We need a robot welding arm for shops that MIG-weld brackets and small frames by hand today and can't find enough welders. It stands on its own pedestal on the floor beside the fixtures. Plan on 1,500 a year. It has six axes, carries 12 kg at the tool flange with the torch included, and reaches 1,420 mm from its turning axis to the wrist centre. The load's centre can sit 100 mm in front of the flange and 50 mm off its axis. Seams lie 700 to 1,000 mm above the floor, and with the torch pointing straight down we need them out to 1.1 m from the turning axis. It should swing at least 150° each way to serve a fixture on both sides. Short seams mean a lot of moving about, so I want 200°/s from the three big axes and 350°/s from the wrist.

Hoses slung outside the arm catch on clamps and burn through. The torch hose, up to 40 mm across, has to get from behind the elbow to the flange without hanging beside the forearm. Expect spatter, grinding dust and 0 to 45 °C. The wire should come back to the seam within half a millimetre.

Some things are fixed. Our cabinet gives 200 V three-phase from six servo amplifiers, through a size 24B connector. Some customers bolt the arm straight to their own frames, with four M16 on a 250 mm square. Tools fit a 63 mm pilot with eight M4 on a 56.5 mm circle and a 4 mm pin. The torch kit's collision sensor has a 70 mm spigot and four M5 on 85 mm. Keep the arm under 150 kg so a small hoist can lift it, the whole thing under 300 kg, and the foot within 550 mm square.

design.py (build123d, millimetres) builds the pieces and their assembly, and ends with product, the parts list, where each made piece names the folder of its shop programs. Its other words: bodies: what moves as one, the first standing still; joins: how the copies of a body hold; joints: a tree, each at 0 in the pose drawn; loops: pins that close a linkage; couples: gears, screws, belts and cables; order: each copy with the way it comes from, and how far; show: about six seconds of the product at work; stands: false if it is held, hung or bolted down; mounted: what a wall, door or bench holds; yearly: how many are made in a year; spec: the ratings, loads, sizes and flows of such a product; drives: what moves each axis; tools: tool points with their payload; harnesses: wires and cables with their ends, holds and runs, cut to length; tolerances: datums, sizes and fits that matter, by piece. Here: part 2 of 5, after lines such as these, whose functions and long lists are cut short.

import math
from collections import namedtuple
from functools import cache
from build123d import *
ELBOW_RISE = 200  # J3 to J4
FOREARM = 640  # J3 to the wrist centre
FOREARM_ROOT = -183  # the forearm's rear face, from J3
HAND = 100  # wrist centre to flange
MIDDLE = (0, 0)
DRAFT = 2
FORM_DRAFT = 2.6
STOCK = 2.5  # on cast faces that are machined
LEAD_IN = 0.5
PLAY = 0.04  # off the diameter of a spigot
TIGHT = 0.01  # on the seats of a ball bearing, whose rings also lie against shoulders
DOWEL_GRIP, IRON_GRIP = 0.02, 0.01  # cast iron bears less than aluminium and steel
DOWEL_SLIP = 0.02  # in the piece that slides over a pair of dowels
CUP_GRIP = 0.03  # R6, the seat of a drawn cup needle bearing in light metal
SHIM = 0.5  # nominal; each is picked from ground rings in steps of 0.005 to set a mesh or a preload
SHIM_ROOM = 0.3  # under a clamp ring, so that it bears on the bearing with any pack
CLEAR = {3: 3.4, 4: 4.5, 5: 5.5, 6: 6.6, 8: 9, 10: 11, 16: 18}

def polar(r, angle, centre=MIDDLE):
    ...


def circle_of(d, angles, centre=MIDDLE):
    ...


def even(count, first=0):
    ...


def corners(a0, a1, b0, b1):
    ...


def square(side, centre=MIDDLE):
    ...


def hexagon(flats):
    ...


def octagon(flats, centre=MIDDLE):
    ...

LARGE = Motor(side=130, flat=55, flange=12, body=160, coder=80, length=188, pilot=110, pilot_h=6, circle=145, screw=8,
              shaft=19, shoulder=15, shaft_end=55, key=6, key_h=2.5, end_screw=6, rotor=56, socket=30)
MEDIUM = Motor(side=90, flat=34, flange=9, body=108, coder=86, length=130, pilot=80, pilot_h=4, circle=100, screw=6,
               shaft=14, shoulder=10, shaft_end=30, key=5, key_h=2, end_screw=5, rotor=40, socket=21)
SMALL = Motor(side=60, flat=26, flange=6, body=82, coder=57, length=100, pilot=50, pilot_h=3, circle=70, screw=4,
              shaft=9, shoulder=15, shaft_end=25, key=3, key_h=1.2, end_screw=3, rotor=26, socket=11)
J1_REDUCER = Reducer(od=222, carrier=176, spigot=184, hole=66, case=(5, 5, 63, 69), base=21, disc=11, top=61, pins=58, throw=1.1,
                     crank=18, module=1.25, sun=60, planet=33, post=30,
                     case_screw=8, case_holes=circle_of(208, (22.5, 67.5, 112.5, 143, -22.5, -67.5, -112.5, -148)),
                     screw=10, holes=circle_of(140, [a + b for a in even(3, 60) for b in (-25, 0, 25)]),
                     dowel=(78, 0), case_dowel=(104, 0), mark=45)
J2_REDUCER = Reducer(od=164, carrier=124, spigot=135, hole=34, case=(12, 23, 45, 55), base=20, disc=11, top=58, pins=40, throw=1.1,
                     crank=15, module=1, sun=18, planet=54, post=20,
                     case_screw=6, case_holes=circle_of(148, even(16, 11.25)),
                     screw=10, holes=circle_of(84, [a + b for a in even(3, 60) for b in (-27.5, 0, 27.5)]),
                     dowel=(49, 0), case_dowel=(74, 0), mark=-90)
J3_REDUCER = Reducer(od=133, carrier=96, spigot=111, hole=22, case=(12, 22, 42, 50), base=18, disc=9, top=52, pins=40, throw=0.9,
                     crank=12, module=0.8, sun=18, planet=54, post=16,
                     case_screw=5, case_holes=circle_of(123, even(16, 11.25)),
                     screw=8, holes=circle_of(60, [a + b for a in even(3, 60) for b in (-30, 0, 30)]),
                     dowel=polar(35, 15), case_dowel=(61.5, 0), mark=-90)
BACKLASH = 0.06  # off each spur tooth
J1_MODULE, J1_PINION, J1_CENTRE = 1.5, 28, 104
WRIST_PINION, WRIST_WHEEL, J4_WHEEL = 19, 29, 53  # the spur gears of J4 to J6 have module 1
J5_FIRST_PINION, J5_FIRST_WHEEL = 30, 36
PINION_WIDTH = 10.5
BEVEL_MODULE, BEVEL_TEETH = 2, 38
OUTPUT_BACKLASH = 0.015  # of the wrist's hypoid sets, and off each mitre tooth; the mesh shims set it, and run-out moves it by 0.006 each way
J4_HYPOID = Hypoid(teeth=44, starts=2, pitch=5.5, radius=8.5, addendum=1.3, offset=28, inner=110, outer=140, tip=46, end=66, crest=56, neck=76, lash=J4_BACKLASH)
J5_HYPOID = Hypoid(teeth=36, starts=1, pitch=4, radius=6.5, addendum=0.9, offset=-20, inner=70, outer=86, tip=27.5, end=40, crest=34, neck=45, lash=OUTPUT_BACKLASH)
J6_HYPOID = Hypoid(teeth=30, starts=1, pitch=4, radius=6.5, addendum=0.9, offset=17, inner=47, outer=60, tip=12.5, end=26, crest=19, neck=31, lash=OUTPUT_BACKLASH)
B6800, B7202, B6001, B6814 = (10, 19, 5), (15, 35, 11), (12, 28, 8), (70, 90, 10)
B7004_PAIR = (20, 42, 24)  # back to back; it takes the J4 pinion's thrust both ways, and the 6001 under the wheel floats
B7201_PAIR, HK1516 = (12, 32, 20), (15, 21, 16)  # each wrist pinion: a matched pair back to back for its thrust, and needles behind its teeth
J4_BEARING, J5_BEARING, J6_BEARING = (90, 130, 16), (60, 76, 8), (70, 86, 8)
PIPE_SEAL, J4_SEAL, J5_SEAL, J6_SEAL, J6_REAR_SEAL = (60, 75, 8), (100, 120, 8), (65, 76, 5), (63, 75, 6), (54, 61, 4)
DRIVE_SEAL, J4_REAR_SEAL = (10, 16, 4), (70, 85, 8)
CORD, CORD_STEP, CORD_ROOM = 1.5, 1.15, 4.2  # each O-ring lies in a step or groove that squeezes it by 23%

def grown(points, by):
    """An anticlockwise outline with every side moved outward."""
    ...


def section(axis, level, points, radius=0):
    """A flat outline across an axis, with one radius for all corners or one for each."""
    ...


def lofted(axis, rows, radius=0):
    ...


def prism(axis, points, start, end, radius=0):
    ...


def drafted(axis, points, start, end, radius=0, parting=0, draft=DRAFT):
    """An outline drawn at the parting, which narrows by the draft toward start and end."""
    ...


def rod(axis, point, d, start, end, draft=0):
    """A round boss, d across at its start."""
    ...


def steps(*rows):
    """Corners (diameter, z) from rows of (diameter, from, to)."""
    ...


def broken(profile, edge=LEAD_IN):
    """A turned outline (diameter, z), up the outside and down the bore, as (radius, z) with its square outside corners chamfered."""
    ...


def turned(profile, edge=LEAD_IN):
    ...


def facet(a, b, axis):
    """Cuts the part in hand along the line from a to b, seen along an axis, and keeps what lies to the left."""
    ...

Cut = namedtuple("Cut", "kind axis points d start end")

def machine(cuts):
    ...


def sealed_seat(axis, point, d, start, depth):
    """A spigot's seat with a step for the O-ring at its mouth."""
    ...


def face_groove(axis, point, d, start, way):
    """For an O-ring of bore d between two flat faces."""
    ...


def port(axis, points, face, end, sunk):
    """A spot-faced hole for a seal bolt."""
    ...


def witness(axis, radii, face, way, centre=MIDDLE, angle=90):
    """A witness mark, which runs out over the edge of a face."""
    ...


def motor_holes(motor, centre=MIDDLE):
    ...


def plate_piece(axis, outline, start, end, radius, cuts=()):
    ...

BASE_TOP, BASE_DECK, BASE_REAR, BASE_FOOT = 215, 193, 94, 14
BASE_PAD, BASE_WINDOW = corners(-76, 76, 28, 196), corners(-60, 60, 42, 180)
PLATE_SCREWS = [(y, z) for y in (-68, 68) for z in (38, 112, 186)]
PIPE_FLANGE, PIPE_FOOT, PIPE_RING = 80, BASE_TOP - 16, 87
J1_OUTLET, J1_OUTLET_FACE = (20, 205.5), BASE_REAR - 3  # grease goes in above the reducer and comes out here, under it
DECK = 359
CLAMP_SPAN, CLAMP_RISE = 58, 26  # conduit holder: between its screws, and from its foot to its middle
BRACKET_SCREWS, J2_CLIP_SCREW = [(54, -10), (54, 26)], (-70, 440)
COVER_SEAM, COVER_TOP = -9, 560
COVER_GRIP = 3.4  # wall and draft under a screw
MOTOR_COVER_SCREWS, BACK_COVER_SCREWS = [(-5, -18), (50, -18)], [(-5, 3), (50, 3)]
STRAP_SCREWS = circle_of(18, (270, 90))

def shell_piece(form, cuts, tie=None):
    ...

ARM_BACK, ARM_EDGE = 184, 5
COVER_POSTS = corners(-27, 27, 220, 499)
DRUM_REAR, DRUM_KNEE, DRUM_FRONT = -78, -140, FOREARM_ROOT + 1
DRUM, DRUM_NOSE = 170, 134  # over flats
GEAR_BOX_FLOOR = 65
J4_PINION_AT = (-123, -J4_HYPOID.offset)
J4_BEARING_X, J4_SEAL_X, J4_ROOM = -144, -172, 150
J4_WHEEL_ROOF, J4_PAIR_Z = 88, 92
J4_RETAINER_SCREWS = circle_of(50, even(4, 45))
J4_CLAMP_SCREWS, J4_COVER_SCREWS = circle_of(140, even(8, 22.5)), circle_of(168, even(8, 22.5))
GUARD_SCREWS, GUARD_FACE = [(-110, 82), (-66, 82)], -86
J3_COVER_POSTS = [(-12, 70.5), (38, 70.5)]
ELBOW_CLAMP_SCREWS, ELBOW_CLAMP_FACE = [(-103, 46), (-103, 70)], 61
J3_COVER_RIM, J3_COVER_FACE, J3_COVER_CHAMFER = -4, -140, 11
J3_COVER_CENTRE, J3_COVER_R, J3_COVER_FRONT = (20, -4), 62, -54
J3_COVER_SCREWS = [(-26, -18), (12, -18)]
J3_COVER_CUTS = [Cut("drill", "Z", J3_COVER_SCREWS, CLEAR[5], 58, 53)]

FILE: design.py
def j3_cover_form(inset):
    knee = J3_COVER_FACE + J3_COVER_CHAMFER
    lean = (J3_COVER_RIM - knee) * math.tan(math.radians(FORM_DRAFT))
    x, z = J3_COVER_CENTRE
    with BuildPart() as form:
        for y, less in ((J3_COVER_RIM + 2 * inset, 0.9 * inset), (knee + 0.4 * inset, lean + inset), (J3_COVER_FACE + inset, lean + J3_COVER_CHAMFER + 0.4 * inset)):
            r, front = J3_COVER_R - less, J3_COVER_FRONT + less
            with BuildSketch(Plane.XZ.offset(-y)) as outline:
                with BuildLine():
                    ThreePointArc((x, z - r), (x + r, z), (x, z + r))
                    Polyline((x, z + r), (front, z + r), (front, z - r), (x, z - r))
                make_face()
                fillet(outline.vertices().group_by(Axis.X)[0], 10 - inset)
        loft(ruled=True)
    return form.part


def make_elbow_motor_cover():
    return shell_piece(j3_cover_form, J3_COVER_CUTS)


# ---------------------------------------------------------------- forearm and wrist; origin at the wrist centre
ROOT_X = FOREARM + FOREARM_ROOT
FOREARM_END, WRIST_REAR = 158, 148
FOREARM_PARTING, WRIST_PARTING = 38, 75
FOREARM_HALF, FOREARM_BAND, FOREARM_INNER, FOREARM_OUTER = 54, 19, 26, 117
FOREARM_WALL = 5
FOREARM_ROWS = [(FOREARM_END - 8, -42, FOREARM_OUTER), (246, -42, FOREARM_OUTER), (319, -50, FOREARM_OUTER), (335, -51, FOREARM_OUTER),
                (419, -55, 109), (451, -55, 74), (ROOT_X + 8, -55, 74)]  # x, near side, far side
FOREARM_SCOOP = [(130, -70), (250, -70), (246, -20), (225, FOREARM_INNER), (130, FOREARM_INNER)]  # where the tool cable's tunnel opens
FOREARM_BOSS = (412, 0)
FOREARM_BOSS_THREAD = Cut("tap", "Y", [FOREARM_BOSS], 6, -57, -49)
PASSAGE, J4_PASSAGE = 50, 65
# The tool's hose runs through J4 in a tube of its own. This ends in a bulkhead across the tunnel, which shuts the motors' bay against spatter
HOSE_TUBE, HOSE_BORE = 48, 45
BULKHEAD_X, TUBE_SEAT_X, PARTITION_END = 284, 288, 300
ROOT_CIRCLE, ROOT_SPIGOT, ROOT_RING = 76, 94, 87
ROOT_SCREWS = circle_of(ROOT_CIRCLE, even(8, 22.5))
WRIST_INNER_BOLTS, WRIST_OUTER_BOLTS = [(32.5, 48), (32.5, -48)], [(109.5, 14.5), (109.5, 3)]
WRIST_DOWELS = [(89, 48.5), (46, 49.5)]
J5_PITCH_Y, J6_PITCH_Y = 80.5, 83
J5_PINION_AT, J6_PINION_AT = (J5_PITCH_Y + J5_HYPOID.radius, -J5_HYPOID.offset), (J6_PITCH_Y + J6_HYPOID.radius, -J6_HYPOID.offset)
WRIST_PINIONS = [J5_PINION_AT, J6_PINION_AT]
DRIVE_SHAFT_AT, J6_MOTOR = (polar((WRIST_PINION + WRIST_WHEEL) / 2, 180, p) for p in WRIST_PINIONS)
J5_MOTOR = polar((J5_FIRST_PINION + J5_FIRST_WHEEL) / 2, -90, DRIVE_SHAFT_AT)
FOREARM_CUTS = [
    Cut("face", "X", corners(-75, 95, -75, 75), 20, ROOT_X + 8, ROOT_X),
    Cut("bore", "X", [MIDDLE], ROOT_SPIGOT, ROOT_X, ROOT_X - 3),
    face_groove("X", MIDDLE, ROOT_RING, ROOT_X - 3, -1),
    Cut("sink", "X", [MIDDLE], HOSE_BORE, PARTITION_END, BULKHEAD_X - 1),
    Cut("sink", "X", [MIDDLE], HOSE_TUBE + 0.5, PARTITION_END, TUBE_SEAT_X),
    Cut("tap through", "X", ROOT_SCREWS, 5, ROOT_X - 3, ROOT_X - 17),
    witness("X", (51, 58), ROOT_X, -1),
    Cut("face", "X", corners(5, 138, -75, 75), 20, FOREARM_END - 8, FOREARM_END),
    Cut("tap", "X", WRIST_INNER_BOLTS, 5, FOREARM_END, FOREARM_END + 14),
    Cut("tap", "X", WRIST_OUTER_BOLTS, 6, FOREARM_END, FOREARM_END + 14),
    Cut("ream", "X", WRIST_DOWELS, 4 - DOWEL_GRIP, FOREARM_END, FOREARM_END + 8),
    Cut("sink", "X", motor_holes(SMALL, J6_MOTOR)[2:], 12, FOREARM_END, FOREARM_END + 12),  # room for the J6 motor's corners
]


def forearm_section(near, far, inset=0):
    top = [(far, FOREARM_BAND), (far - 25, FOREARM_HALF), (FOREARM_PARTING, FOREARM_HALF + 2), (-17, FOREARM_HALF), (near, FOREARM_BAND)]
    return grown(top + [(y, -z) for y, z in top[::-1]], -inset)


@cache
def forearm_skin():
    with BuildPart() as skin:
        add(lofted("X", [(x, forearm_section(near, far)) for x, near, far in FOREARM_ROWS], [14, 14, 0, 8, 8, 8, 8, 0, 14, 14]))
        add(drafted("Y", corners(FOREARM_END - 5, ROOT_X + 5.5, -80, 80), -70, 130, parting=FOREARM_PARTING), mode=Mode.INTERSECT)
        add(prism("Z", FOREARM_SCOOP, -70, 70, [0, 0, 20, 8, 0]), mode=Mode.SUBTRACT)
        add(rod("Y", FOREARM_BOSS, 23, -51, -57, 10))
    return skin.part


@cache
def forearm_core():
    with BuildPart() as core:
        rows = [(x, forearm_section(near, far - (3 if far < 110 else 0), FOREARM_WALL)) for x, near, far in FOREARM_ROWS[:-1]]
        add(lofted("X", rows, [9, 9, 0, 4, 4, 4, 4, 0, 9, 9]))
        split(bisect_by=Plane.YZ.offset(ROOT_X - 16), keep=Keep.BOTTOM)
        add(prism("Z", corners(120, PARTITION_END, FOREARM_INNER, FOREARM_INNER + FOREARM_WALL), -70, 70, 2), mode=Mode.SUBTRACT)  # partition
        add(prism("X", corners(-70, FOREARM_INNER + 1, -70, 70), BULKHEAD_X, BULKHEAD_X + FOREARM_WALL), mode=Mode.SUBTRACT)
        add([rod("X", MIDDLE, HOSE_TUBE + 10, BULKHEAD_X, PARTITION_END - 3), rod("Y", FOREARM_BOSS, 20, -55, -42, 10)], mode=Mode.SUBTRACT)
        add([rod("X", MIDDLE, HOSE_BORE - 3, BULKHEAD_X - 1, PARTITION_END), rod("X", MIDDLE, HOSE_TUBE - 2, TUBE_SEAT_X + 1.5, PARTITION_END)])
        add(prism("Z", corners(120, 200, -70, FOREARM_INNER + 1), -70, 70), mode=Mode.SUBTRACT)
        add([rod("X", p, 11, 120, FOREARM_END + 22) for p in WRIST_INNER_BOLTS], mode=Mode.SUBTRACT)
        add([rod("X", p, 9, 120, FOREARM_END + 16) for p in WRIST_DOWELS], mode=Mode.SUBTRACT)
        add(prism("X", corners(104.5, 125, -2.5, 20), 120, FOREARM_END + 22, 5), mode=Mode.SUBTRACT)
        add(rod("X", MIDDLE, J4_PASSAGE + 1, ROOT_X - 20, ROOT_X + 12))
    return core.part


def make_forearm():
    with BuildPart() as forearm:
        add(forearm_skin())
        add(forearm_core(), mode=Mode.SUBTRACT)
        machine([*FOREARM_CUTS, FOREARM_BOSS_THREAD])
    return forearm.part


WRIST_FLANGE = [(FOREARM_INNER, -54), (WRIST_PARTING, -55.5), (92, -54), (FOREARM_OUTER, -FOREARM_BAND),
                (FOREARM_OUTER, FOREARM_BAND), (92, 54), (WRIST_PARTING, 55.5), (FOREARM_INNER, 54)]
WRIST_FLANGE_RADII = [4, 0, 14, 14, 14, 14, 0, 4]
WRIST_FLANGE_X, WRIST_DEEP_SEAT = 136, 80
WRIST_ROWS = [(15, 56, 101), (48, 56, 101), (64, 48.5, FOREARM_OUTER), (99, 48.5, FOREARM_OUTER), (120, 30, FOREARM_OUTER - 0.5), (141, 30, FOREARM_OUTER - 0.5)]  # x, near side, far side
WRIST_HEAD = 102  # over flats
WRIST_FACE, WRIST_LID, WRIST_ROOM = 54, 100, 90
J5_BEARING_Y = 62
GEAR_FLOOR, NEEDLES_X = 118, [52, 60]
PAIR_X, POCKET_FLOOR = GEAR_FLOOR - B7201_PAIR[2], GEAR_FLOOR - SHIM_ROOM
RETAINER_EARS = [(84, 40), (86.5, -37)]
RETAINER_SCREWS = [(79, 1), (97.5, 2), *RETAINER_EARS]
PILLARS = [(41, 32), (85, 32)]
J5_CLAMP_SCREWS, J5_CLAMP_SEAT = circle_of(84, even(8, 22.5)), 57
WRIST_COVER_SCREWS = circle_of(100.5, [0, *even(8, 22.5)[1:-1]])
WRIST_COVER_OUTLINE = [(55, 17), *octagon(WRIST_HEAD - 1)[1:-1], (55, -17)]
OIL_WAYS, OIL_WELL_END = [(73, 40), (74, -38)], 57  # above and below the pinions, from the spur gears' pocket to the ring gears' room
POCKET_PLUG, POCKET_PLUG_FACE = (124, -15), 114.5  # vents or drains that pocket, as J4 is turned
WRIST_CUTS = [
    Cut("face", "X", corners(5, 138, -75, 75), 20, WRIST_REAR + 6, WRIST_REAR),
    Cut("slot", "X", [DRIVE_SHAFT_AT, J5_PINION_AT], 34, WRIST_REAR, POCKET_FLOOR),
    Cut("slot", "X", [J6_MOTOR, J6_PINION_AT], 34, WRIST_REAR, POCKET_FLOOR),
    Cut("face", "X", corners(52, 103, -20, 22), 20, WRIST_REAR, POCKET_FLOOR),
    *(Cut("slot", "X", [pinion, ear], 13, WRIST_REAR, POCKET_FLOOR) for pinion, ear in zip(WRIST_PINIONS, RETAINER_EARS)),
    Cut("sink", "X", PILLARS[:1], 10, WRIST_REAR, WRIST_REAR - 6),
    Cut("bore", "X", WRIST_PINIONS, B7201_PAIR[1] + TIGHT, POCKET_FLOOR, PAIR_X),  # a sliding fit
    *(cut for pinion, x in zip(WRIST_PINIONS, NEEDLES_X) for cut in (
        Cut("sink", "X", [pinion], 25, PAIR_X, x + HK1516[2] + 1),
        Cut("bore", "X", [pinion], HK1516[1] - CUP_GRIP, x + HK1516[2] + 1, x - 0.5),
        Cut("sink", "X", [pinion], 17, x - 0.5, 28))),
    Cut("sink", "X", OIL_WAYS, 10, OIL_WELL_END + 10, 19),
    Cut("tap", "X", RETAINER_SCREWS, 4, POCKET_FLOOR, POCKET_FLOOR - 10),
    Cut("drill", "X", WRIST_INNER_BOLTS, CLEAR[5], WRIST_REAR, WRIST_FLANGE_X - 3),
    Cut("drill", "X", WRIST_OUTER_BOLTS, CLEAR[6], WRIST_REAR, WRIST_DEEP_SEAT),
    Cut("ream", "X", WRIST_DOWELS, 4 + DOWEL_SLIP, WRIST_REAR, WRIST_REAR - 7),
    Cut("sink", "X", WRIST_OUTER_BOLTS, 11, 45, WRIST_DEEP_SEAT),
    Cut("sink", "X", WRIST_INNER_BOLTS, 16, WRIST_FLANGE_X - 4, WRIST_FLANGE_X),
    Cut("face", "Y", grown(WRIST_COVER_OUTLINE, 2.5), 20, WRIST_LID + 13, WRIST_LID),
    *sealed_seat("Y", MIDDLE, WRIST_ROOM, WRIST_LID, J5_BEARING_Y + J5_BEARING[2] - SHIM_ROOM - WRIST_LID),
    Cut("bore", "Y", [MIDDLE], J5_BEARING[1], J5_BEARING_Y + J5_BEARING[2] - SHIM_ROOM, J5_BEARING_Y - SHIM),
    Cut("tap", "Y", WRIST_COVER_SCREWS, 4, WRIST_LID, WRIST_LID - 9),
    *port("Y", [POCKET_PLUG], POCKET_PLUG_FACE, 104, 3),
    Cut("mill", "Y", [MIDDLE], 120, WRIST_FACE - 7, WRIST_FACE),
    Cut("bore", "Y", [MIDDLE], J5_SEAL[1], WRIST_FACE, WRIST_FACE + J5_SEAL[2]),
    witness("Y", (46, 53), WRIST_FACE, 1),
    Cut("sink", "Y", J5_CLAMP_SCREWS, 6, WRIST_FACE, J5_CLAMP_SEAT),
    Cut("drill", "Y", J5_CLAMP_SCREWS, CLEAR[3], J5_CLAMP_SEAT, J5_BEARING_Y + J5_BEARING[2]),
]


def wrist_section(near, far):
    top = [(far, 25), (92, 49.5), (WRIST_PARTING, 50.2), (near / 2 + 36, 49.5), (near, 27)]
    return top + [(y, -z) for y, z in top[::-1]]


@cache
def wrist_case_skin():
    with BuildPart() as skin:
        add(prism("X", WRIST_FLANGE, 125, 160, WRIST_FLANGE_RADII))
        add(drafted("Y", corners(WRIST_FLANGE_X - 2.5, WRIST_REAR + 4, -80, 80), 10, 130, parting=WRIST_PARTING), mode=Mode.INTERSECT)
        add(lofted("X", [(x, wrist_section(near, far)) for x, near, far in WRIST_ROWS], [8, 8, 0, 8, 8, 8, 8, 0, 8, 8]))
        add(drafted("Y", octagon(WRIST_HEAD), WRIST_FACE - 2, WRIST_LID + 2, 12, parting=WRIST_PARTING))
        add(rod("Y", MIDDLE, WRIST_ROOM - 4, WRIST_LID + 5, WRIST_PARTING, DRAFT), mode=Mode.SUBTRACT)
        add(rod("Y", MIDDLE, 72, WRIST_FACE - 5, WRIST_PARTING, DRAFT), mode=Mode.SUBTRACT)
    return skin.part


def wrist_case_core():
    """What the die's slide leaves open: the gear pocket, both pinion bores, an oil well and most of both oil ways."""
    with BuildPart() as core:
        add(drafted("X", corners(54, 100, -31, 34), GEAR_FLOOR + STOCK, WRIST_REAR + 6, 14, parting=WRIST_REAR + 6))
        for pinion, x in zip(WRIST_PINIONS, NEEDLES_X):
            add([rod("X", pinion, 29, WRIST_REAR + 6, PAIR_X + STOCK, 1.5), rod("X", pinion, 20, GEAR_FLOOR, x + STOCK, 1.5)])
        add(rod("X", (65, 1.5), 18, GEAR_FLOOR + STOCK + 1, 62, 1.5))
        for y, z in OIL_WAYS:
            add(rod("X", (y, z), 12, GEAR_FLOOR + STOCK + 1, OIL_WELL_END, 1))
            add(drafted("X", grown(corners(y - 1, y + 1, *sorted((0, z))), 7.6), GEAR_FLOOR + STOCK, WRIST_REAR + 6, 6, parting=WRIST_REAR + 6))
    return core.part


def make_wrist_case():
    with BuildPart() as case:
        add(wrist_case_skin())
        add(wrist_case_core(), mode=Mode.SUBTRACT)
        machine(WRIST_CUTS)
    return case.part


TILT_FRONT, TILT_REAR, TILT_FACE, TILT_ROOM, TILT_THROAT = -54, -23, 47, 81, 57.5
TILT_RING = [(-21, -51), (53, -51), (53, 51), (-21, 51), (-51, 21), (-51, -21)]
TILT_CHEEK = [(-30, 25, 51.5, 49.6), (21, 26.2, 50, 48.3), (52, 27, 49, 22)]  # x, near side, far side, half height
TILT_RIB = [(-26, -8, 4.5), (28, 26.5, 2.5)]  # x, edge, half thickness
TILT_BOSS = (-39.5, 0)
TILT_SCREWS = circle_of(93, (22, 68, 108, -22, -68, -108))
TILT_DOWEL, TILT_DOWEL_DEPTH = (46.5, 0), 6
NOSE_SCREWS = circle_of(94, (35, 67.5, 112.5, 157.5, -35, -67.5, -112.5, -157.5))
TILT_CUTS = [
    Cut("face", "X", square(130), 20, TILT_FRONT - 3, TILT_FRONT),
    Cut("bore", "X", [MIDDLE], J6_BEARING[1], TILT_FRONT, TILT_FRONT + J6_BEARING[2] + 1.5),
    Cut("mill", "X", [MIDDLE], TILT_ROOM, TILT_FRONT + J6_BEARING[2] + 1.5, TILT_REAR - 6),
    Cut("bore", "X", [MIDDLE], J6_REAR_SEAL[1], TILT_REAR - 6, TILT_REAR - 2),
    Cut("tap", "X", NOSE_SCREWS, 3, TILT_FRONT, TILT_FRONT + 8),
    Cut("face", "Y", square(140), 20, TILT_FACE + 7, TILT_FACE),
    *sealed_seat("Y", MIDDLE, TILT_ROOM, TILT_FACE, -14.8),
    witness("Y", (46, 52), TILT_FACE, -1),
    Cut("ream", "Y", [TILT_DOWEL], 4 - DOWEL_GRIP, TILT_FACE, TILT_FACE - TILT_DOWEL_DEPTH - 0.5),
    Cut("drill", "Y", TILT_SCREWS, CLEAR[4], TILT_FACE, 23),
    Cut("sink", "Y", TILT_SCREWS, 8, 22, 28),
]


@cache
def tilting_housing_skin():
    with BuildPart() as skin:
        add(drafted("X", TILT_RING, TILT_FRONT - 2, TILT_REAR, [12, 3, 3, 12, 12, 12], parting=TILT_FRONT - 2))
        add(lofted("X", [(x, corners(near, far, -half, half)) for x, near, far, half in TILT_CHEEK], 3))
        for z in (-34, 34):
            add(lofted("X", [(x, corners(edge, 34, z - half, z + half)) for x, edge, half in TILT_RIB], 2))
        add(rod("X", TILT_BOSS, 19, TILT_REAR, TILT_REAR + 9, 20))
        add(rod("X", MIDDLE, TILT_ROOM - 3, TILT_FRONT - 3, TILT_REAR - 8, DRAFT), mode=Mode.SUBTRACT)
        add(rod("X", MIDDLE, TILT_THROAT, TILT_REAR - 9, TILT_REAR + 1, DRAFT), mode=Mode.SUBTRACT)
    return skin.part


def make_tilting_housing():
    with BuildPart() as housing:
        add(tilting_housing_skin())
        machine(TILT_CUTS)
    return housing.part


# ---------------------------------------------------------------- sheet metal
def bent(axis, line, thickness, start, end):
    """A strip whose right-hand face follows the line, bent on an inner radius of one thickness."""
    points = [Vector(p) for p in line]
    ways = [(b - a).normalized() for a, b in zip(points, points[1:])]
    inner = [p + Vector(-a.Y - b.Y, a.X + b.X) * (thickness / (1 + a.dot(b))) for p, a, b in zip(points, ways[:1] + ways, ways + ways[-1:])]
    radii = [thickness * (2 if a.cross(b).Z > 0 else 1) for a, b in zip(ways, ways[1:])]
    return prism(axis, [(p.X, p.Y) for p in points + inner[::-1]], start, end, [0, *radii, 0, 0, *(3 * thickness - r for r in radii[::-1]), 0])


CLINCH_HOLE, STUD = 6.4, 5  # for self-clinching M5 nuts and studs
CONNECTOR_PLATE = 3
EARTH_AT = (-27, 160)
SOCKET_AT, SOCKET_WINDOW, SOCKET_HOLES = (31, 111), (35, 112), corners(-16, 16, -65, 65)  # for a heavy-duty bulkhead housing, size 24B: 4 x M4 at 130 x 32
SOCKET_SCREWS = [(SOCKET_AT[0] + y, SOCKET_AT[1] + z) for y, z in SOCKET_HOLES]
SOCKET_THREADS = Cut("tap through", "X", SOCKET_SCREWS, 4, CONNECTOR_PLATE, 0)
BATTERY_AT, BATTERY_CASE = (-27, 95), 58
BATTERY_SCREWS = circle_of(72, (90, 270), BATTERY_AT)


def make_connector_plate():
    with BuildPart() as plate:
        with BuildSketch(Plane.YZ):
            add(section("Z", 0, BASE_PAD, 8))
            with Locations(SOCKET_AT):
                Rectangle(*SOCKET_WINDOW, mode=Mode.SUBTRACT)
            with Locations(BATTERY_AT):
                Rectangle(BATTERY_CASE + 0.5, BATTERY_CASE + 0.5, mode=Mode.SUBTRACT)
            with Locations(PLATE_SCREWS):
                Circle(CLEAR[5] / 2, mode=Mode.SUBTRACT)
            with Locations(BATTERY_SCREWS):
                Circle(CLEAR[4] / 2, mode=Mode.SUBTRACT)
            with Locations(EARTH_AT):
                Circle(STUD / 2, mode=Mode.SUBTRACT)
        extrude(amount=CONNECTOR_PLATE)
        machine([SOCKET_THREADS])
    return plate.part


BRACKET_SHEET, BRACKET_Y, BRACKET_TOP = 3, -32.5, COVER_TOP - COVER_GRIP  # carries both turret covers and the J1 cable clip
J1_CLIP_SCREW = (24, 465)


def make_turret_bracket():
    with BuildPart() as bracket:
        add(bent("X", [(12, BRACKET_TOP), (BRACKET_Y, BRACKET_TOP), (BRACKET_Y, DECK), (38, DECK)], BRACKET_SHEET, -18, 66))
        add(prism("Y", corners(-30, 42, DECK - 10, DECK + 16), -40, 50), mode=Mode.SUBTRACT)
        machine([Cut("drill", "Z", BRACKET_SCREWS, CLEAR[6], DECK + BRACKET_SHEET, DECK),
                 Cut("drill", "Z", MOTOR_COVER_SCREWS + BACK_COVER_SCREWS, CLINCH_HOLE, BRACKET_TOP, BRACKET_TOP - BRACKET_SHEET),
                 Cut("drill", "Y", [J1_CLIP_SCREW], STUD, BRACKET_Y, BRACKET_Y + BRACKET_SHEET)])
    return bracket.part


def make_cover_strap():
    return plate_piece("Z", corners(-10, 10, -18, 18), 0, BRACKET_SHEET, 4, [Cut("drill", "Z", STRAP_SCREWS, CLINCH_HOLE, BRACKET_SHEET, 0)])


CABLE_COVER_SHEET, STANDOFF = 1.5, 30
CABLE_COVER_Y, CABLE_COVER_HALF = ARM_BACK + STANDOFF + CABLE_COVER_SHEET, 37


def make_cable_cover():
    with BuildPart() as cover:
        add(bent("Z", [(CABLE_COVER_HALF, ARM_BACK + 1), (CABLE_COVER_HALF, CABLE_COVER_Y), (-CABLE_COVER_HALF, CABLE_COVER_Y), (-CABLE_COVER_HALF, ARM_BACK + 1)],
                 CABLE_COVER_SHEET, 194, 529))
        add(bent("X", [(CABLE_COVER_Y - 7, 148), (CABLE_COVER_Y, 190), (CABLE_COVER_Y, 210)], CABLE_COVER_SHEET, -33, 33))
        machine([Cut("drill", "Y", COVER_POSTS, CLEAR[5], CABLE_COVER_Y, CABLE_COVER_Y - CABLE_COVER_SHEET)])
    return cover.part


TOOL_SOCKET_AT, TOOL_SOCKET_STEM = (-133, 36), 10  # for the tool's signals


def make_j4_motor_guard():
    outside = GUARD_FACE - BRACKET_SHEET
    with BuildPart() as guard:
        add(prism("Y", [(-116, -61), (-58, -61), (-58, 92), (-120, 92), (-120, 53), (-170, 53), (-116, 0)], outside, GUARD_FACE))
        add(bent("Z", [(-124, -20), (-124, outside), (-100, outside)], BRACKET_SHEET, -61, -4))
        machine([Cut("drill", "Y", GUARD_SCREWS, CLEAR[5], outside, GUARD_FACE), Cut("drill", "Y", [TOOL_SOCKET_AT], 16.3, outside, GUARD_FACE)])
    return guard.part


J3_COVER_ROOF = J3_COVER_CENTRE[1] + J3_COVER_R


def make_elbow_cover_hanger():
    with BuildPart() as hanger:
        add(bent("X", [(-28, J3_COVER_ROOF), (0, J3_COVER_ROOF), (0, 77)], BRACKET_SHEET, -38, 47))
        machine([Cut("drill", "Y", J3_COVER_POSTS, CLEAR[5], -BRACKET_SHEET, 0), Cut("drill", "Z", J3_COVER_SCREWS, CLEAR[5], J3_COVER_ROOF + BRACKET_SHEET, J3_COVER_ROOF)])
    return hanger.part


ELBOW_CLAMP, ELBOW_CLAMP_Z, ELBOW_CLAMP_TURN = (-122, 104), 91, 20
ELBOW_HOLDER_SCREWS = circle_of(CLAMP_SPAN, even(2, ELBOW_CLAMP_TURN), ELBOW_CLAMP)


def make_conduit_bracket():
    with BuildPart() as bracket:
        add(bent("X", [(126, ELBOW_CLAMP_Z), (ELBOW_CLAMP_FACE, ELBOW_CLAMP_Z), (ELBOW_CLAMP_FACE, 34)], BRACKET_SHEET, -158, -86))
        add(prism("Y", [(-90, 30), (-80, 30), (-80, 80), (-90, 70)], 55, 70), mode=Mode.SUBTRACT)  # clears the J3 buffer
        facet((-158, 78), (-118, 34), "Y")
        machine([Cut("drill", "Y", ELBOW_CLAMP_SCREWS, CLEAR[6], ELBOW_CLAMP_FACE + BRACKET_SHEET, ELBOW_CLAMP_FACE),
                 Cut("drill", "Z", ELBOW_HOLDER_SCREWS, CLINCH_HOLE, ELBOW_CLAMP_Z, ELBOW_CLAMP_Z - BRACKET_SHEET)])
    return bracket.part


RETAINER = 8  # clamps the outer rings of the wrist pinions' thrust bearings, with screws on both sides of each
RETAINER_HOLES = Cut("drill", "X", RETAINER_SCREWS, CLEAR[4], GEAR_FLOOR + RETAINER, GEAR_FLOOR)


def make_pinion_retainer():
    with BuildPart() as retainer:
        with BuildSketch(Plane.YZ.offset(GEAR_FLOOR)):
            add(section("Z", 0, corners(73.5, 102.5, J6_PINION_AT[1], J5_PINION_AT[1])))
            for pinion, ear in zip(WRIST_PINIONS, RETAINER_EARS):
                SlotCenterPoint((Vector(pinion) + Vector(ear)) / 2, ear, 12)
            with Locations(WRIST_PINIONS):
                Circle(B7201_PAIR[1] / 2)
                Circle(10.5, mode=Mode.SUBTRACT)
        extrude(amount=RETAINER)
        machine([RETAINER_HOLES])
    return retainer.part


# ---------------------------------------------------------------- spur gears
# blank: the turned outline; span: where the teeth lie; keyway: width, depth from the axis, from, to.
Spur = namedtuple("Spur", "module teeth blank span keyway cuts", defaults=(None, ()))
SMALL_KEYWAY = (SMALL.key + 0.05, SMALL.shaft / 2 + 1.4)  # DIN 6885, width D10: it still slides over the key after hardening


def tip(module, teeth):
    return module * (teeth + 2)

def half_tooth(module, teeth, r, backlash=BACKLASH):
    """Half the angle of a 20 degree involute tooth at a radius."""
    pitch_r, involute = module * teeth / 2, lambda angle: math.tan(angle) - angle
    pressure = math.radians(20)
    return math.degrees((math.pi * module / 4 - backlash / 2) / pitch_r + involute(pressure) - involute(math.acos(min(1, pitch_r * math.cos(pressure) / r))))


def gear_face(module, teeth, z):
    root, top = module * (teeth / 2 - 1.25), tip(module, teeth) / 2
    foot = max(root, module * teeth / 2 * math.cos(math.radians(20)))
    edges = []
    for middle in even(teeth):
        flanks = [[Vector(*polar(r, middle + side * half_tooth(module, teeth, r)), z) for r in (root, foot, (foot + top) / 2, top)] for side in (-1, 1)]
        edges += [Edge.make_three_point_arc(*flank[1:]) for flank in flanks] + [Edge.make_line(*flank[:2]) for flank in flanks if foot > root]
        edges += [Edge.make_line(flanks[0][3], flanks[1][3]), Edge.make_line(flanks[1][0], flanks[0][0].rotate(Axis.Z, 360 / teeth))]
    return Face(Wire(edges))


def toothed(module, teeth, start, end):
    return Solid.extrude(gear_face(module, teeth, start), (0, 0, end - start))


def spur_piece(spur):
    with BuildPart() as gear:
        revolve(section("Y", 0, broken(spur.blank, 0)), Axis.Z)
        add(turned(steps((2 * tip(spur.module, spur.teeth), *spur.span), (spur.module * (spur.teeth - 3), *spur.span[::-1])), 0), mode=Mode.SUBTRACT)
        add(toothed(spur.module, spur.teeth, *spur.span) - rod("Z", MIDDLE, spur.module * (spur.teeth - 3), *spur.span))
        bore = gear.edges().filter_by(GeomType.CIRCLE).filter_by(lambda edge: edge.is_closed).group_by(Axis.Z)[0].sort_by(SortBy.RADIUS)[0]
        chamfer(bore, LEAD_IN)
        if spur.keyway:
            width, depth, start, end = spur.keyway
            add(prism("Z", corners(0, depth, -width / 2, width / 2), start, end), mode=Mode.SUBTRACT)
        machine(spur.cuts)
    return gear.part


def key_slot(motor, outside):
    """An open slot in a gear's socket for the motor's key."""
    return [Cut("slot", "X", [(0, motor.shoulder - 4), (0, motor.shaft_end - motor.key / 2)], motor.key, outside / 2, motor.shaft / 2 - 2)]


def plain_gear(teeth):
    return Spur(1, teeth, steps((tip(1, teeth), 0, PINION_WIDTH), (SMALL.shaft, PINION_WIDTH, 0)), (0, PINION_WIDTH), (*SMALL_KEYWAY, 0, PINION_WIDTH))


J1_PINION_GEAR = Spur(J1_MODULE, J1_PINION, steps((34, LARGE.shoulder, 52), (tip(J1_MODULE, J1_PINION), 52, 68), (26, 68, 55.5), (LARGE.shaft, 55.5, LARGE.shoulder)),
                      (52, 68), (LARGE.key, 12.3, LARGE.shoulder, 55.5))
J2_INPUT_GEAR = Spur(J2_REDUCER.module, J2_REDUCER.sun,
                     steps((30, LARGE.shoulder, 63), (15, 63, 98), (tip(J2_REDUCER.module, J2_REDUCER.sun), 98, 109), (CLEAR[6], 109, 56), (LARGE.shaft, 56, LARGE.shoulder)),
                     (98, 109), cuts=key_slot(LARGE, 30))
J3_INPUT_GEAR = Spur(J3_REDUCER.module, J3_REDUCER.sun,
                     steps((24, MEDIUM.shoulder, 54), (20, 54, 97), (12, 97, 110), (tip(J3_REDUCER.module, J3_REDUCER.sun), 110, 120),
                           (CLEAR[5], 120, 31), (MEDIUM.shaft, 31, MEDIUM.shoulder)),
                     (110, 120), cuts=key_slot(MEDIUM, 24))
WRIST_PINION_GEAR, J5_MOTOR_GEAR, J5_SHAFT_GEAR = plain_gear(WRIST_PINION), plain_gear(J5_FIRST_PINION), plain_gear(J5_FIRST_WHEEL)
WHEEL_LENGTH, WHEEL_SEAT, J4_WHEEL_LENGTH = 24, 22, 19
WHEEL_BORE, WHEEL_KEYWAY = 12, (4, 7.8)
WRIST_WHEEL_GEAR = Spur(1, WRIST_WHEEL, steps((19, 0, 15), (tip(1, WRIST_WHEEL), 15, WHEEL_LENGTH), (17, WHEEL_LENGTH, WHEEL_SEAT), (WHEEL_BORE, WHEEL_SEAT, 0)),
                        (15, WHEEL_LENGTH), (*WHEEL_KEYWAY, 0, WHEEL_SEAT))
J4_WHEEL_GEAR = Spur(1, J4_WHEEL, steps((24, 0, 8.5), (tip(1, J4_WHEEL), 8.5, 18), (17, 18, J4_WHEEL_LENGTH), (WHEEL_BORE, J4_WHEEL_LENGTH, 0)), (8.5, 18),
                     (*WHEEL_KEYWAY, 0, J4_WHEEL_LENGTH))


def make_j1_pinion():
    return spur_piece(J1_PINION_GEAR)


def make_j2_input_gear():
    return spur_piece(J2_INPUT_GEAR)


def make_j3_input_gear():
    return spur_piece(J3_INPUT_GEAR)


def make_wrist_pinion():
    return spur_piece(WRIST_PINION_GEAR)


def make_wrist_wheel():
    return spur_piece(WRIST_WHEEL_GEAR)


def make_j4_wheel():
    return spur_piece(J4_WHEEL_GEAR)


def make_j5_motor_gear():
    return spur_piece(J5_MOTOR_GEAR)


def make_j5_shaft_gear():
    return spur_piece(J5_SHAFT_GEAR)


# ---------------------------------------------------------------- hypoid sets
FLANK = math.tan(math.radians(30))
ROOT_ROOM = 0.3


def hypoid_flank(hypoid, side, r, z):
    """A point on one flank of a ring gear's gap: the farthest round that the pinion's helix sweeps at this radius and level.
    Turning, the helix acts as a rack that rolls on a circle of the ring."""
    hand, depth = math.copysign(1, hypoid.offset), hypoid.radius - z
    rise, rolling = (count * hypoid.pitch / (2 * math.pi) for count in (hypoid.starts, hypoid.teeth))
    reach = math.sqrt((hypoid.radius + hypoid.addendum + 2 * ROOT_ROOM) ** 2 - depth ** 2)
    angles = []
    for across in (reach * k / 100 for k in range(-100, 101)):
        half = hypoid.pitch / 4 + hypoid.lash / 2 - (math.hypot(depth, across) - hypoid.radius) * FLANK
        rack = hypoid.crest + rise * math.atan2(across, depth) + side * half
        bearing = math.asin((abs(hypoid.offset) + across) / r)
        angles.append(bearing + (r * math.cos(bearing) - rack) / rolling)
    return Vector(*polar(r, hand * math.degrees(min(angles) if side > 0 else max(angles))), z)


def flank_radii(hypoid, over):
    """Nine stations from toe to heel."""
    toe, heel = hypoid.inner / 2 - over, hypoid.outer / 2 + over
    return [toe + (heel - toe) * k / 8 for k in range(9)]


def gap_outline(hypoid, z):
    left, right = ([hypoid_flank(hypoid, side, r, z) for r in flank_radii(hypoid, 0.3)] for side in (1, -1))
    left_flank, right_flank = (Edge.make_spline(points, parameters=list(range(9))) for points in (left, right[::-1]))
    return Wire([left_flank, Edge.make_line(left[-1], right[-1]), right_flank, Edge.make_line(right[0], left[0])])


def ring_gear(hypoid, blank, cuts=(), flats=0):
    """The pitch plane is z = 0."""
    gap = Solid.make_loft([gap_outline(hypoid, z) for z in (-hypoid.addendum - ROOT_ROOM, 0, hypoid.addendum + 0.1)])
    with BuildPart() as gear:
        revolve(section("Y", 0, broken(blank)), Axis.Z)
        machine(cuts)
        if flats:
            extrude(section("Z", 0, hexagon(flats)), 20, both=True, mode=Mode.SUBTRACT)
        with PolarLocations(0, hypoid.teeth):
            add(gap, mode=Mode.SUBTRACT)
    return gear.part


def hypoid_pinion(hypoid, blank, cuts):
    """z runs from the ring gear's axis, and +x points at its teeth."""
    lead, root, top = hypoid.starts * hypoid.pitch, hypoid.radius - hypoid.addendum - ROOT_ROOM, hypoid.radius + hypoid.addendum + 0.2
    half = lambda r: hypoid.pitch / 4 + (r - hypoid.radius) * FLANK
    groove = Solid.sweep(section("Y", 0, [(root, -half(root)), (top, -half(top)), (top, half(top)), (root, half(root))]),
                         Edge.make_helix(lead, lead, hypoid.radius, lefthand=hypoid.offset < 0), is_frenet=True)
    levels = [hypoid.crest + (k + 0.5) * hypoid.pitch for k in range(-6, 4)]
    with BuildPart() as pinion:
        revolve(section("Y", 0, broken(blank)).rotate(Axis.Z, 45), Axis.Z)
        for z in levels:
            if hypoid.tip - lead - half(top) < z < hypoid.end + half(top):
                add(Pos(0, 0, z) * groove, mode=Mode.SUBTRACT)
        machine(cuts)
    return pinion.part


def key_seat(width, shaft, start, end):
    """For a parallel key to DIN 6885 A, from start to end."""
    return Cut("slot", "X", [(0, start + width / 2), (0, end - width / 2)], width, shaft / 2, shaft / 2 - {3: 1.8, 4: 2.5}[width])


def end_thread(size, end, way):
    return Cut("tap", "Z", [MIDDLE], size, end, end + way * 2.5 * size)


def pinion_head(hypoid, shank, shank_end):
    """The toothed end of a pinion, the neck that its threading tool runs out in, and the cone that leads from the neck into the shank."""
    neck = 2 * (hypoid.radius - hypoid.addendum - ROOT_ROOM) - 0.2
    return steps((2 * (hypoid.radius + hypoid.addendum), hypoid.tip, hypoid.end), (neck, hypoid.end, hypoid.neck), (shank, hypoid.neck + 5, shank_end))


J4_PITCH_X = J4_PINION_AT[0] + J4_HYPOID.radius
J4_PLATE_Z, J4_LOW_BEARING_Z, J4_WHEEL_Z = 50, GEAR_BOX_FLOOR - B6001[2], GEAR_BOX_FLOOR + J4_WHEEL_LENGTH
J4_RING_SCREWS, J4_RING_SEAT, J4_RING_BACK = circle_of(79, even(8)), -6.5, -12.5
J4_RING = steps((J4_REAR_SEAL[0], -41.5, J4_RING_BACK), (J4_HYPOID.outer, J4_RING_BACK, J4_HYPOID.addendum), (J4_HYPOID.inner, J4_HYPOID.addendum, -3),
                (J4_BEARING[0], -3, J4_RING_SEAT), (J4_PASSAGE, J4_RING_SEAT, -41.5))
J4_RING_CUTS = [Cut("drill", "Z", J4_RING_SCREWS, CLEAR[5], J4_RING_SEAT, J4_RING_BACK)]
WHEEL_KEY = 16
J4_KEY, WRIST_KEY = ((start, start + WHEEL_KEY) for start in (117.5, GEAR_FLOOR + 2.5))
J4_NUT_SEAT, J4_THREAD = ELBOW_RISE - J4_PAIR_Z, 20  # M20 x 1
J4_COLLAR, J4_THREAD_SPAN = J4_NUT_SEAT - B7004_PAIR[2], (J4_NUT_SEAT + 2.5, ELBOW_RISE - J4_WHEEL_Z)
J4_PINION_SHAFT = pinion_head(J4_HYPOID, 25, J4_COLLAR) + steps(
    (B7004_PAIR[0] + TIGHT, J4_COLLAR, J4_NUT_SEAT - 0.2), (18.4, J4_NUT_SEAT - 0.2, J4_THREAD_SPAN[0]), (J4_THREAD, *J4_THREAD_SPAN),
    (B6001[0] + TIGHT, ELBOW_RISE - J4_WHEEL_Z, ELBOW_RISE - J4_LOW_BEARING_Z), (0, ELBOW_RISE - J4_LOW_BEARING_Z, J4_HYPOID.tip))
J4_PINION_CUTS = [key_seat(4, B6001[0], *J4_KEY)]

J5_RING_SCREWS, J5_RING_SEAT = circle_of(46, even(14)), -6.1
J5_RING = steps((66, -10.5, -6.5), (J5_HYPOID.outer, -6.5, J5_HYPOID.addendum), (J5_HYPOID.inner, J5_HYPOID.addendum, -3), (24, -3, -8.5), (J5_BEARING[0], -8.5, -10.5))
J5_RING_CUTS = [Cut("sink", "Z", J5_RING_SCREWS, 6, -3, J5_RING_SEAT), Cut("drill", "Z", J5_RING_SCREWS, CLEAR[3], J5_RING_SEAT, -8.5)]
J6_RING_TOP, J6_RING_BACK, J6_RING_HUB, J6_HEXAGON = 4.5, -5.1, SHIM - 11, 12
J6_HEXAGON_END = -2.2  # the hexagon stays soft, under the hardened zone, and keeps its size
J6_RING = [(19, J6_RING_HUB), (19, J6_RING_BACK - 2), (20.2, J6_RING_BACK - 0.6), (23, J6_RING_BACK),
           *steps((J6_HYPOID.outer, J6_RING_BACK, J6_HYPOID.addendum), (30, J6_HYPOID.addendum, J6_RING_TOP), (14.5, J6_RING_TOP, J6_HEXAGON_END), (J6_HEXAGON - 0.2, J6_HEXAGON_END, -8), (B7202[0] + PLAY, -8, J6_RING_HUB))]
J6_RING_CUTS = [Cut("cove", "Z", [MIDDLE], (29, J6_HYPOID.inner), J6_RING_TOP, -1.3)]  # only here, where the pinion's tip passes, is the disc cut away
PINION_END, SMALL_KEY = GEAR_FLOOR + WHEEL_SEAT - 0.5, 8
WRIST_PINION_CUTS = [key_seat(4, WHEEL_BORE, *WRIST_KEY), end_thread(5, PINION_END, -1)]


def wrist_pinion_shaft(hypoid):
    """Its head passes through the needle bearing, and the wheel's screw clamps the pair's inner rings against its collar."""
    return pinion_head(hypoid, HK1516[0], PAIR_X - 18) + steps((18, PAIR_X - 18, PAIR_X), (B7201_PAIR[0] + TIGHT, PAIR_X, PINION_END), (0, PINION_END, hypoid.tip))


def make_j4_ring_gear():
    return ring_gear(J4_HYPOID, J4_RING, J4_RING_CUTS)


def make_j5_ring_gear():
    return ring_gear(J5_HYPOID, J5_RING, J5_RING_CUTS)


def make_j6_ring_gear():
    return ring_gear(J6_HYPOID, J6_RING, J6_RING_CUTS, J6_HEXAGON)


def make_j4_hypoid_pinion():
    return hypoid_pinion(J4_HYPOID, J4_PINION_SHAFT, J4_PINION_CUTS)


def make_j5_hypoid_pinion():
    return hypoid_pinion(J5_HYPOID, wrist_pinion_shaft(J5_HYPOID), WRIST_PINION_CUTS)


def make_j6_hypoid_pinion():
    return hypoid_pinion(J6_HYPOID, wrist_pinion_shaft(J6_HYPOID), WRIST_PINION_CUTS)


# ---------------------------------------------------------------- J6 mitre pair; the cones' apex is the origin
BEVEL_CONE = BEVEL_MODULE * BEVEL_TEETH / math.sqrt(2)
BEVEL_TOE, BEVEL_BACK = 33, 43.7
BEVEL_OD, BEVEL_CROWN = (BEVEL_CONE + BEVEL_MODULE) * math.sqrt(2), (BEVEL_CONE - BEVEL_MODULE) / math.sqrt(2)
BEVEL_BLANK = [(BEVEL_OD * BEVEL_TOE / BEVEL_CROWN, BEVEL_TOE), (BEVEL_OD, BEVEL_CROWN), (BEVEL_OD, BEVEL_BACK)]
HUB_PILOT, HUB_FRONT, HUB_REAR = 41.5, 45, J5_BEARING_Y + J5_BEARING[2] + 2
BEVEL_SEAT, BEVEL_END = HUB_REAR + 2.6, J6_PITCH_Y + J6_RING_TOP - 0.6
BEVEL_BACK_CONE = [(BEVEL_OD, 38.5), (72, 42), (72, BEVEL_BACK)]  # leaves room for the hub's pilot
BEVEL_SHAFT = (BEVEL_BLANK[:2] + BEVEL_BACK_CONE
               + steps((40, BEVEL_BACK, HUB_FRONT - SHIM), (B7202[0] + TIGHT, HUB_FRONT - SHIM, BEVEL_SEAT), (14, BEVEL_SEAT, BEVEL_END), (0, BEVEL_END, BEVEL_TOE)))
BEVEL_SHAFT_CUTS = [Cut("outline", "Z", hexagon(J6_HEXAGON + 2 * TIGHT), 0.8, BEVEL_END, BEVEL_SEAT), end_thread(6, BEVEL_END, -1)]  # the ring gear is pressed on, without lash
# Between the inner rings, which stand back to back, so that the ring gear's screw doesn't clamp through the balls; its length sets the preload.
J6_SPACER = steps((19, HUB_FRONT + B7202[2], HUB_REAR - B7202[2]), (B7202[0] + 0.2, HUB_REAR - B7202[2], HUB_FRONT + B7202[2]))
J6_BEARING_U = -TILT_FRONT - J6_BEARING[2] - 1.5
J6_NUT_U, J6_THREAD_U, J6_NUT_END, J6_THREAD = J6_BEARING_U + J6_BEARING[2], 55.3, 61, 68  # M68 x 1
*TOOL_SCREWS, TOOL_DOWEL = circle_of(56.5, [*even(8), 22.5])  # hollow tool flange: pilot 63 f7, 8 x M4 and a pin hole 4 H7
TOOL_FLANGE = (steps((J6_REAR_SEAL[0], 24, BEVEL_TOE)) + BEVEL_BLANK
               + steps((75, BEVEL_BACK, J6_BEARING_U), (J6_BEARING[0], J6_BEARING_U, J6_NUT_U - 0.2), (66.5, J6_NUT_U - 0.2, J6_THREAD_U), (J6_THREAD, J6_THREAD_U, J6_NUT_END),
                       (J6_SEAL[0] - PLAY, J6_NUT_END, HAND), (PASSAGE, HAND, 24)))
TOOL_FLANGE_CUTS = [Cut("tap", "Z", TOOL_SCREWS, 4, HAND, HAND - 9), Cut("ream", "Z", [TOOL_DOWEL], 4, HAND, HAND - 6)]


def bevel_flank(side, heights=(-1.25, 0, 1.2)):
    """Points on one flank of the gap that lies toward +x, on the back cone; heights in modules from the pitch cone."""
    teeth, points = BEVEL_TEETH * math.sqrt(2), []
    for height in heights:
        r = BEVEL_CONE + height * BEVEL_MODULE
        up, across = polar(r, side * (180 / teeth - half_tooth(BEVEL_MODULE, teeth, r, OUTPUT_BACKLASH)))
        points.append(Vector(up / math.sqrt(2), across, (2 * BEVEL_CONE - up) / math.sqrt(2)))
    return points


def bevel_gear(blank, cuts, first_gap):
    ends = []
    for size in (0.78, 1.12):
        left, right = ([p * size for p in bevel_flank(side)] for side in (1, -1))
        ends.append(Wire([Edge.make_three_point_arc(*left), Edge.make_line(left[2], right[2]), Edge.make_three_point_arc(*right[::-1]), Edge.make_line(right[0], left[0])]))
    with BuildPart() as gear:
        revolve(section("Y", 0, broken(blank)).rotate(Axis.Z, first_gap + 180 / BEVEL_TEETH), Axis.Z)
        machine(cuts)
        with PolarLocations(0, BEVEL_TEETH, first_gap):
            add(Solid.make_loft(ends, ruled=True), mode=Mode.SUBTRACT)
    return gear.part


def make_j6_bevel_shaft():
    return bevel_gear(BEVEL_SHAFT, BEVEL_SHAFT_CUTS, 180 / BEVEL_TEETH)


def make_tool_flange():
    return bevel_gear(TOOL_FLANGE, TOOL_FLANGE_CUTS, 0)


# ---------------------------------------------------------------- shafts, rings and lids
# Grease comes down round the pipe, passes the flat and runs round the groove in its foot to the base's outlet
GALLERY = (J1_OUTLET[1] - 3, J1_OUTLET[1] + 3)
CABLE_PIPE = steps((PIPE_FLANGE - CORD_ROOM, PIPE_FOOT, PIPE_FOOT + CORD_STEP), (PIPE_FLANGE - 0.1, PIPE_FOOT + CORD_STEP, GALLERY[0]), (61, *GALLERY),
                   (PIPE_FLANGE - 0.3, GALLERY[1], BASE_TOP), (J1_REDUCER.hole - 0.2, BASE_TOP, BASE_TOP + 12), (PIPE_SEAL[0], BASE_TOP + 12, DECK - 1), (52, DECK - 1, PIPE_FOOT))
CABLE_PIPE_CUTS = [Cut("face", "X", corners(-36, 36, GALLERY[0] + 2, BASE_TOP + 14), 12, PIPE_FLANGE / 2, 30.6)]

J4_SHAFT_REAR, J4_SHAFT_FRONT, J4_SHOULDER, ROOT_SCREW_SEAT = J4_PITCH_X - J4_RING_SEAT, FOREARM_ROOT - 3, J4_BEARING_X - J4_BEARING[2], -121.5
# The wrist's wires lie between this liner and the hose tube, and touch no steel
LINER_BORE, LINER_COLLAR, LINER_ENDS = 62, 68.5, (FOREARM_ROOT - 20, DRUM_REAR + 5.5)
J4_LINER = steps((J4_PASSAGE - 0.1, LINER_ENDS[0], J4_SHAFT_FRONT), (LINER_COLLAR, J4_SHAFT_FRONT, J4_SHAFT_FRONT + 3), (J4_PASSAGE - 0.1, J4_SHAFT_FRONT + 3, LINER_ENDS[1]),
                 (LINER_BORE, *LINER_ENDS[::-1]))
J4_SHAFT = steps((ROOT_SPIGOT - PLAY, J4_SHAFT_FRONT, DRUM_FRONT), (J4_SEAL[0] - PLAY, DRUM_FRONT, J4_SHOULDER), (J4_BEARING[0], J4_SHOULDER, J4_BEARING_X - 0.2),
                 (J4_BEARING[0] - PLAY, J4_BEARING_X - 0.2, J4_SHAFT_REAR - CORD_STEP), (J4_BEARING[0] - CORD_ROOM, J4_SHAFT_REAR - CORD_STEP, J4_SHAFT_REAR),
                 (J4_PASSAGE, J4_SHAFT_REAR, J4_SHAFT_FRONT + 3), (LINER_COLLAR + 0.2, J4_SHAFT_FRONT + 3, J4_SHAFT_FRONT))
J4_SHAFT_CUTS = [Cut("sink", "Z", ROOT_SCREWS, 9, J4_SHAFT_REAR, ROOT_SCREW_SEAT), Cut("tap", "Z", J4_RING_SCREWS, 5, J4_SHAFT_REAR, J4_SHAFT_REAR - 11),
                 Cut("drill", "Z", ROOT_SCREWS, CLEAR[5], J4_SHAFT_FRONT, ROOT_SCREW_SEAT)]
J4_SPACER = steps((97, J4_BEARING_X + SHIM, J4_PITCH_X + 3), (J4_BEARING[0] + 0.2, J4_PITCH_X + 3, J4_BEARING_X + SHIM))
J4_CLAMP_RING = steps((J4_ROOM - 2, J4_BEARING_X, J4_BEARING_X + 6), (120, J4_BEARING_X + 6, J4_BEARING_X))
J4_CLAMP_CUTS = [Cut("drill", "Z", J4_CLAMP_SCREWS, CLEAR[4], J4_BEARING_X + 6, J4_BEARING_X)]
J4_COVER_FACE, J4_COVER_OUTLINE, LID_CORNER = DRUM_REAR + 8, octagon(DRUM - 1), 10
J4_RETAINER_FACE = J4_WHEEL_ROOF - SHIM_ROOM - 4
J4_RETAINER = steps((57.5, J4_RETAINER_FACE, J4_WHEEL_ROOF - SHIM_ROOM), (B7004_PAIR[1] - 0.2, J4_WHEEL_ROOF - SHIM_ROOM, J4_PAIR_Z), (35, J4_PAIR_Z, J4_RETAINER_FACE))
J4_RETAINER_CUTS = [Cut("drill", "Z", J4_RETAINER_SCREWS, CLEAR[4], J4_RETAINER_FACE, J4_WHEEL_ROOF - SHIM_ROOM)]
GUIDE_SEAT, GUIDE_FLANGE, GUIDE_SCREWS = J4_COVER_FACE - 2, 108, circle_of(97, even(3, 45))
# It carries the hose tube and shuts the room round it. The wrist's two bundles come out through its slots
GUIDE_HUB, GUIDE_SHOULDER, GUIDE_END = 51, GUIDE_SEAT + 6, GUIDE_SEAT + 18
GUIDE_SLOTS = {"power": 120, "coder": 90}
TUBE_ROOM = 2.5  # the warm tube grows into this, in the bulkhead that turns round it
TUBE_ENDS = (TUBE_SEAT_X + TUBE_ROOM - FOREARM, GUIDE_END - 4)
CABLE_GUIDE = (steps((GUIDE_FLANGE - 0.3, GUIDE_SEAT, GUIDE_SHOULDER), (GUIDE_HUB, GUIDE_SHOULDER, GUIDE_END)) + [(HOSE_BORE + 4, GUIDE_END)]
               + steps((HOSE_BORE, GUIDE_END - 3, TUBE_ENDS[1]), (HOSE_TUBE - 0.08, TUBE_ENDS[1], GUIDE_SEAT + 3), (J4_PASSAGE, GUIDE_SEAT + 3, GUIDE_SEAT)))
CABLE_GUIDE_CUTS = [Cut("drill", "Z", GUIDE_SCREWS, CLEAR[4], GUIDE_SEAT, GUIDE_SHOULDER),
                    *(Cut("slot", "Z", [polar(r, angle) for r in (GUIDE_HUB / 2 + 4.1, GUIDE_FLANGE / 2 + 1)], 8, GUIDE_SEAT, GUIDE_SHOULDER + 0.3) for angle in GUIDE_SLOTS.values())]
J4_COVER = steps((J4_ROOM - 0.2, DRUM_REAR - 6, DRUM_REAR), (184, DRUM_REAR, J4_COVER_FACE), (GUIDE_FLANGE, J4_COVER_FACE, GUIDE_SEAT), (J4_REAR_SEAL[1], GUIDE_SEAT, DRUM_REAR - 2),
                 (J4_REAR_SEAL[0] + 3, DRUM_REAR - 2, DRUM_REAR - 6))
J4_COVER_SEAT, LINK_CLIP_POSTS = J4_COVER_FACE - 4, [(-55, 26), (-36, 50)]
J4_COVER_CUTS = [Cut("sink", "Z", J4_COVER_SCREWS, 9.5, J4_COVER_FACE, J4_COVER_SEAT), Cut("drill", "Z", J4_COVER_SCREWS, CLEAR[5], J4_COVER_SEAT, DRUM_REAR),
                 Cut("tap", "Z", LINK_CLIP_POSTS, 5, J4_COVER_FACE, J4_COVER_FACE - 9), Cut("tap", "Z", GUIDE_SCREWS, 4, GUIDE_SEAT, GUIDE_SEAT - 7)]

WRIST_COVER_FACE = WRIST_LID + 6
WRIST_COVER = steps((WRIST_ROOM - PLAY, WRIST_LID - 2, WRIST_LID), (116, WRIST_LID, WRIST_COVER_FACE), (0, WRIST_COVER_FACE, WRIST_LID - 2))
WRIST_GLASS, WRIST_PLUGS = (0, 28), [(28, 0), (-20, -24)]  # x and z at the wrist
WRIST_COVER_CUTS = [Cut("drill", "Z", WRIST_COVER_SCREWS, CLEAR[4], WRIST_COVER_FACE, WRIST_LID),
                    Cut("tap through", "Z", [(WRIST_GLASS[0], -WRIST_GLASS[1])], 20, WRIST_COVER_FACE, WRIST_LID - 2),
                    Cut("tap through", "Z", [(x, -z) for x, z in WRIST_PLUGS], 8, WRIST_COVER_FACE, WRIST_LID - 2)]

J5_HUB = steps((TILT_ROOM - PLAY, HUB_PILOT, TILT_FACE), (101, TILT_FACE, WRIST_FACE - 1), (J5_SEAL[0], WRIST_FACE - 1, J5_BEARING_Y),
               (J5_BEARING[0], J5_BEARING_Y, HUB_REAR - 2.2), (J5_BEARING[0] - PLAY, HUB_REAR - 2.2, HUB_REAR),
               (B7202[1] - TIGHT, HUB_REAR, HUB_REAR - B7202[2]), (24, HUB_REAR - B7202[2], HUB_FRONT + B7202[2]), (B7202[1] - TIGHT, HUB_FRONT + B7202[2], HUB_FRONT),
               (75, HUB_FRONT, HUB_PILOT))
HUB_THREAD_Y = HUB_REAR - 4  # the threads begin below the face, so that the ring gear's screws stretch enough to stay tight
J5_HUB_CUTS = [Cut("sink", "Z", J5_RING_SCREWS, CLEAR[3], HUB_REAR, HUB_THREAD_Y), Cut("tap", "Z", J5_RING_SCREWS, 3, HUB_THREAD_Y, HUB_THREAD_Y - 6.5),
               Cut("tap through", "Z", TILT_SCREWS, 4, WRIST_FACE - 1, TILT_FACE), Cut("ream", "Z", [TILT_DOWEL], 4, WRIST_FACE - 1, TILT_FACE - 0.5)]
J5_CLAMP_RING = steps((89.6, HUB_REAR - 2, HUB_REAR + 1.5), (71, HUB_REAR + 1.5, HUB_REAR - 2))
J5_CLAMP_CUTS = [Cut("tap through", "Z", J5_CLAMP_SCREWS, 3, HUB_REAR + 1.5, HUB_REAR - 2)]
J6_NUT = steps((76, J6_NUT_U, J6_NUT_END), (J6_THREAD, J6_NUT_END, J6_NUT_U))
J6_NUT_CUTS = [Cut("sink", "Z", circle_of(77, even(4)), 5, J6_NUT_END, J6_NUT_END - 4)]  # for a peg spanner
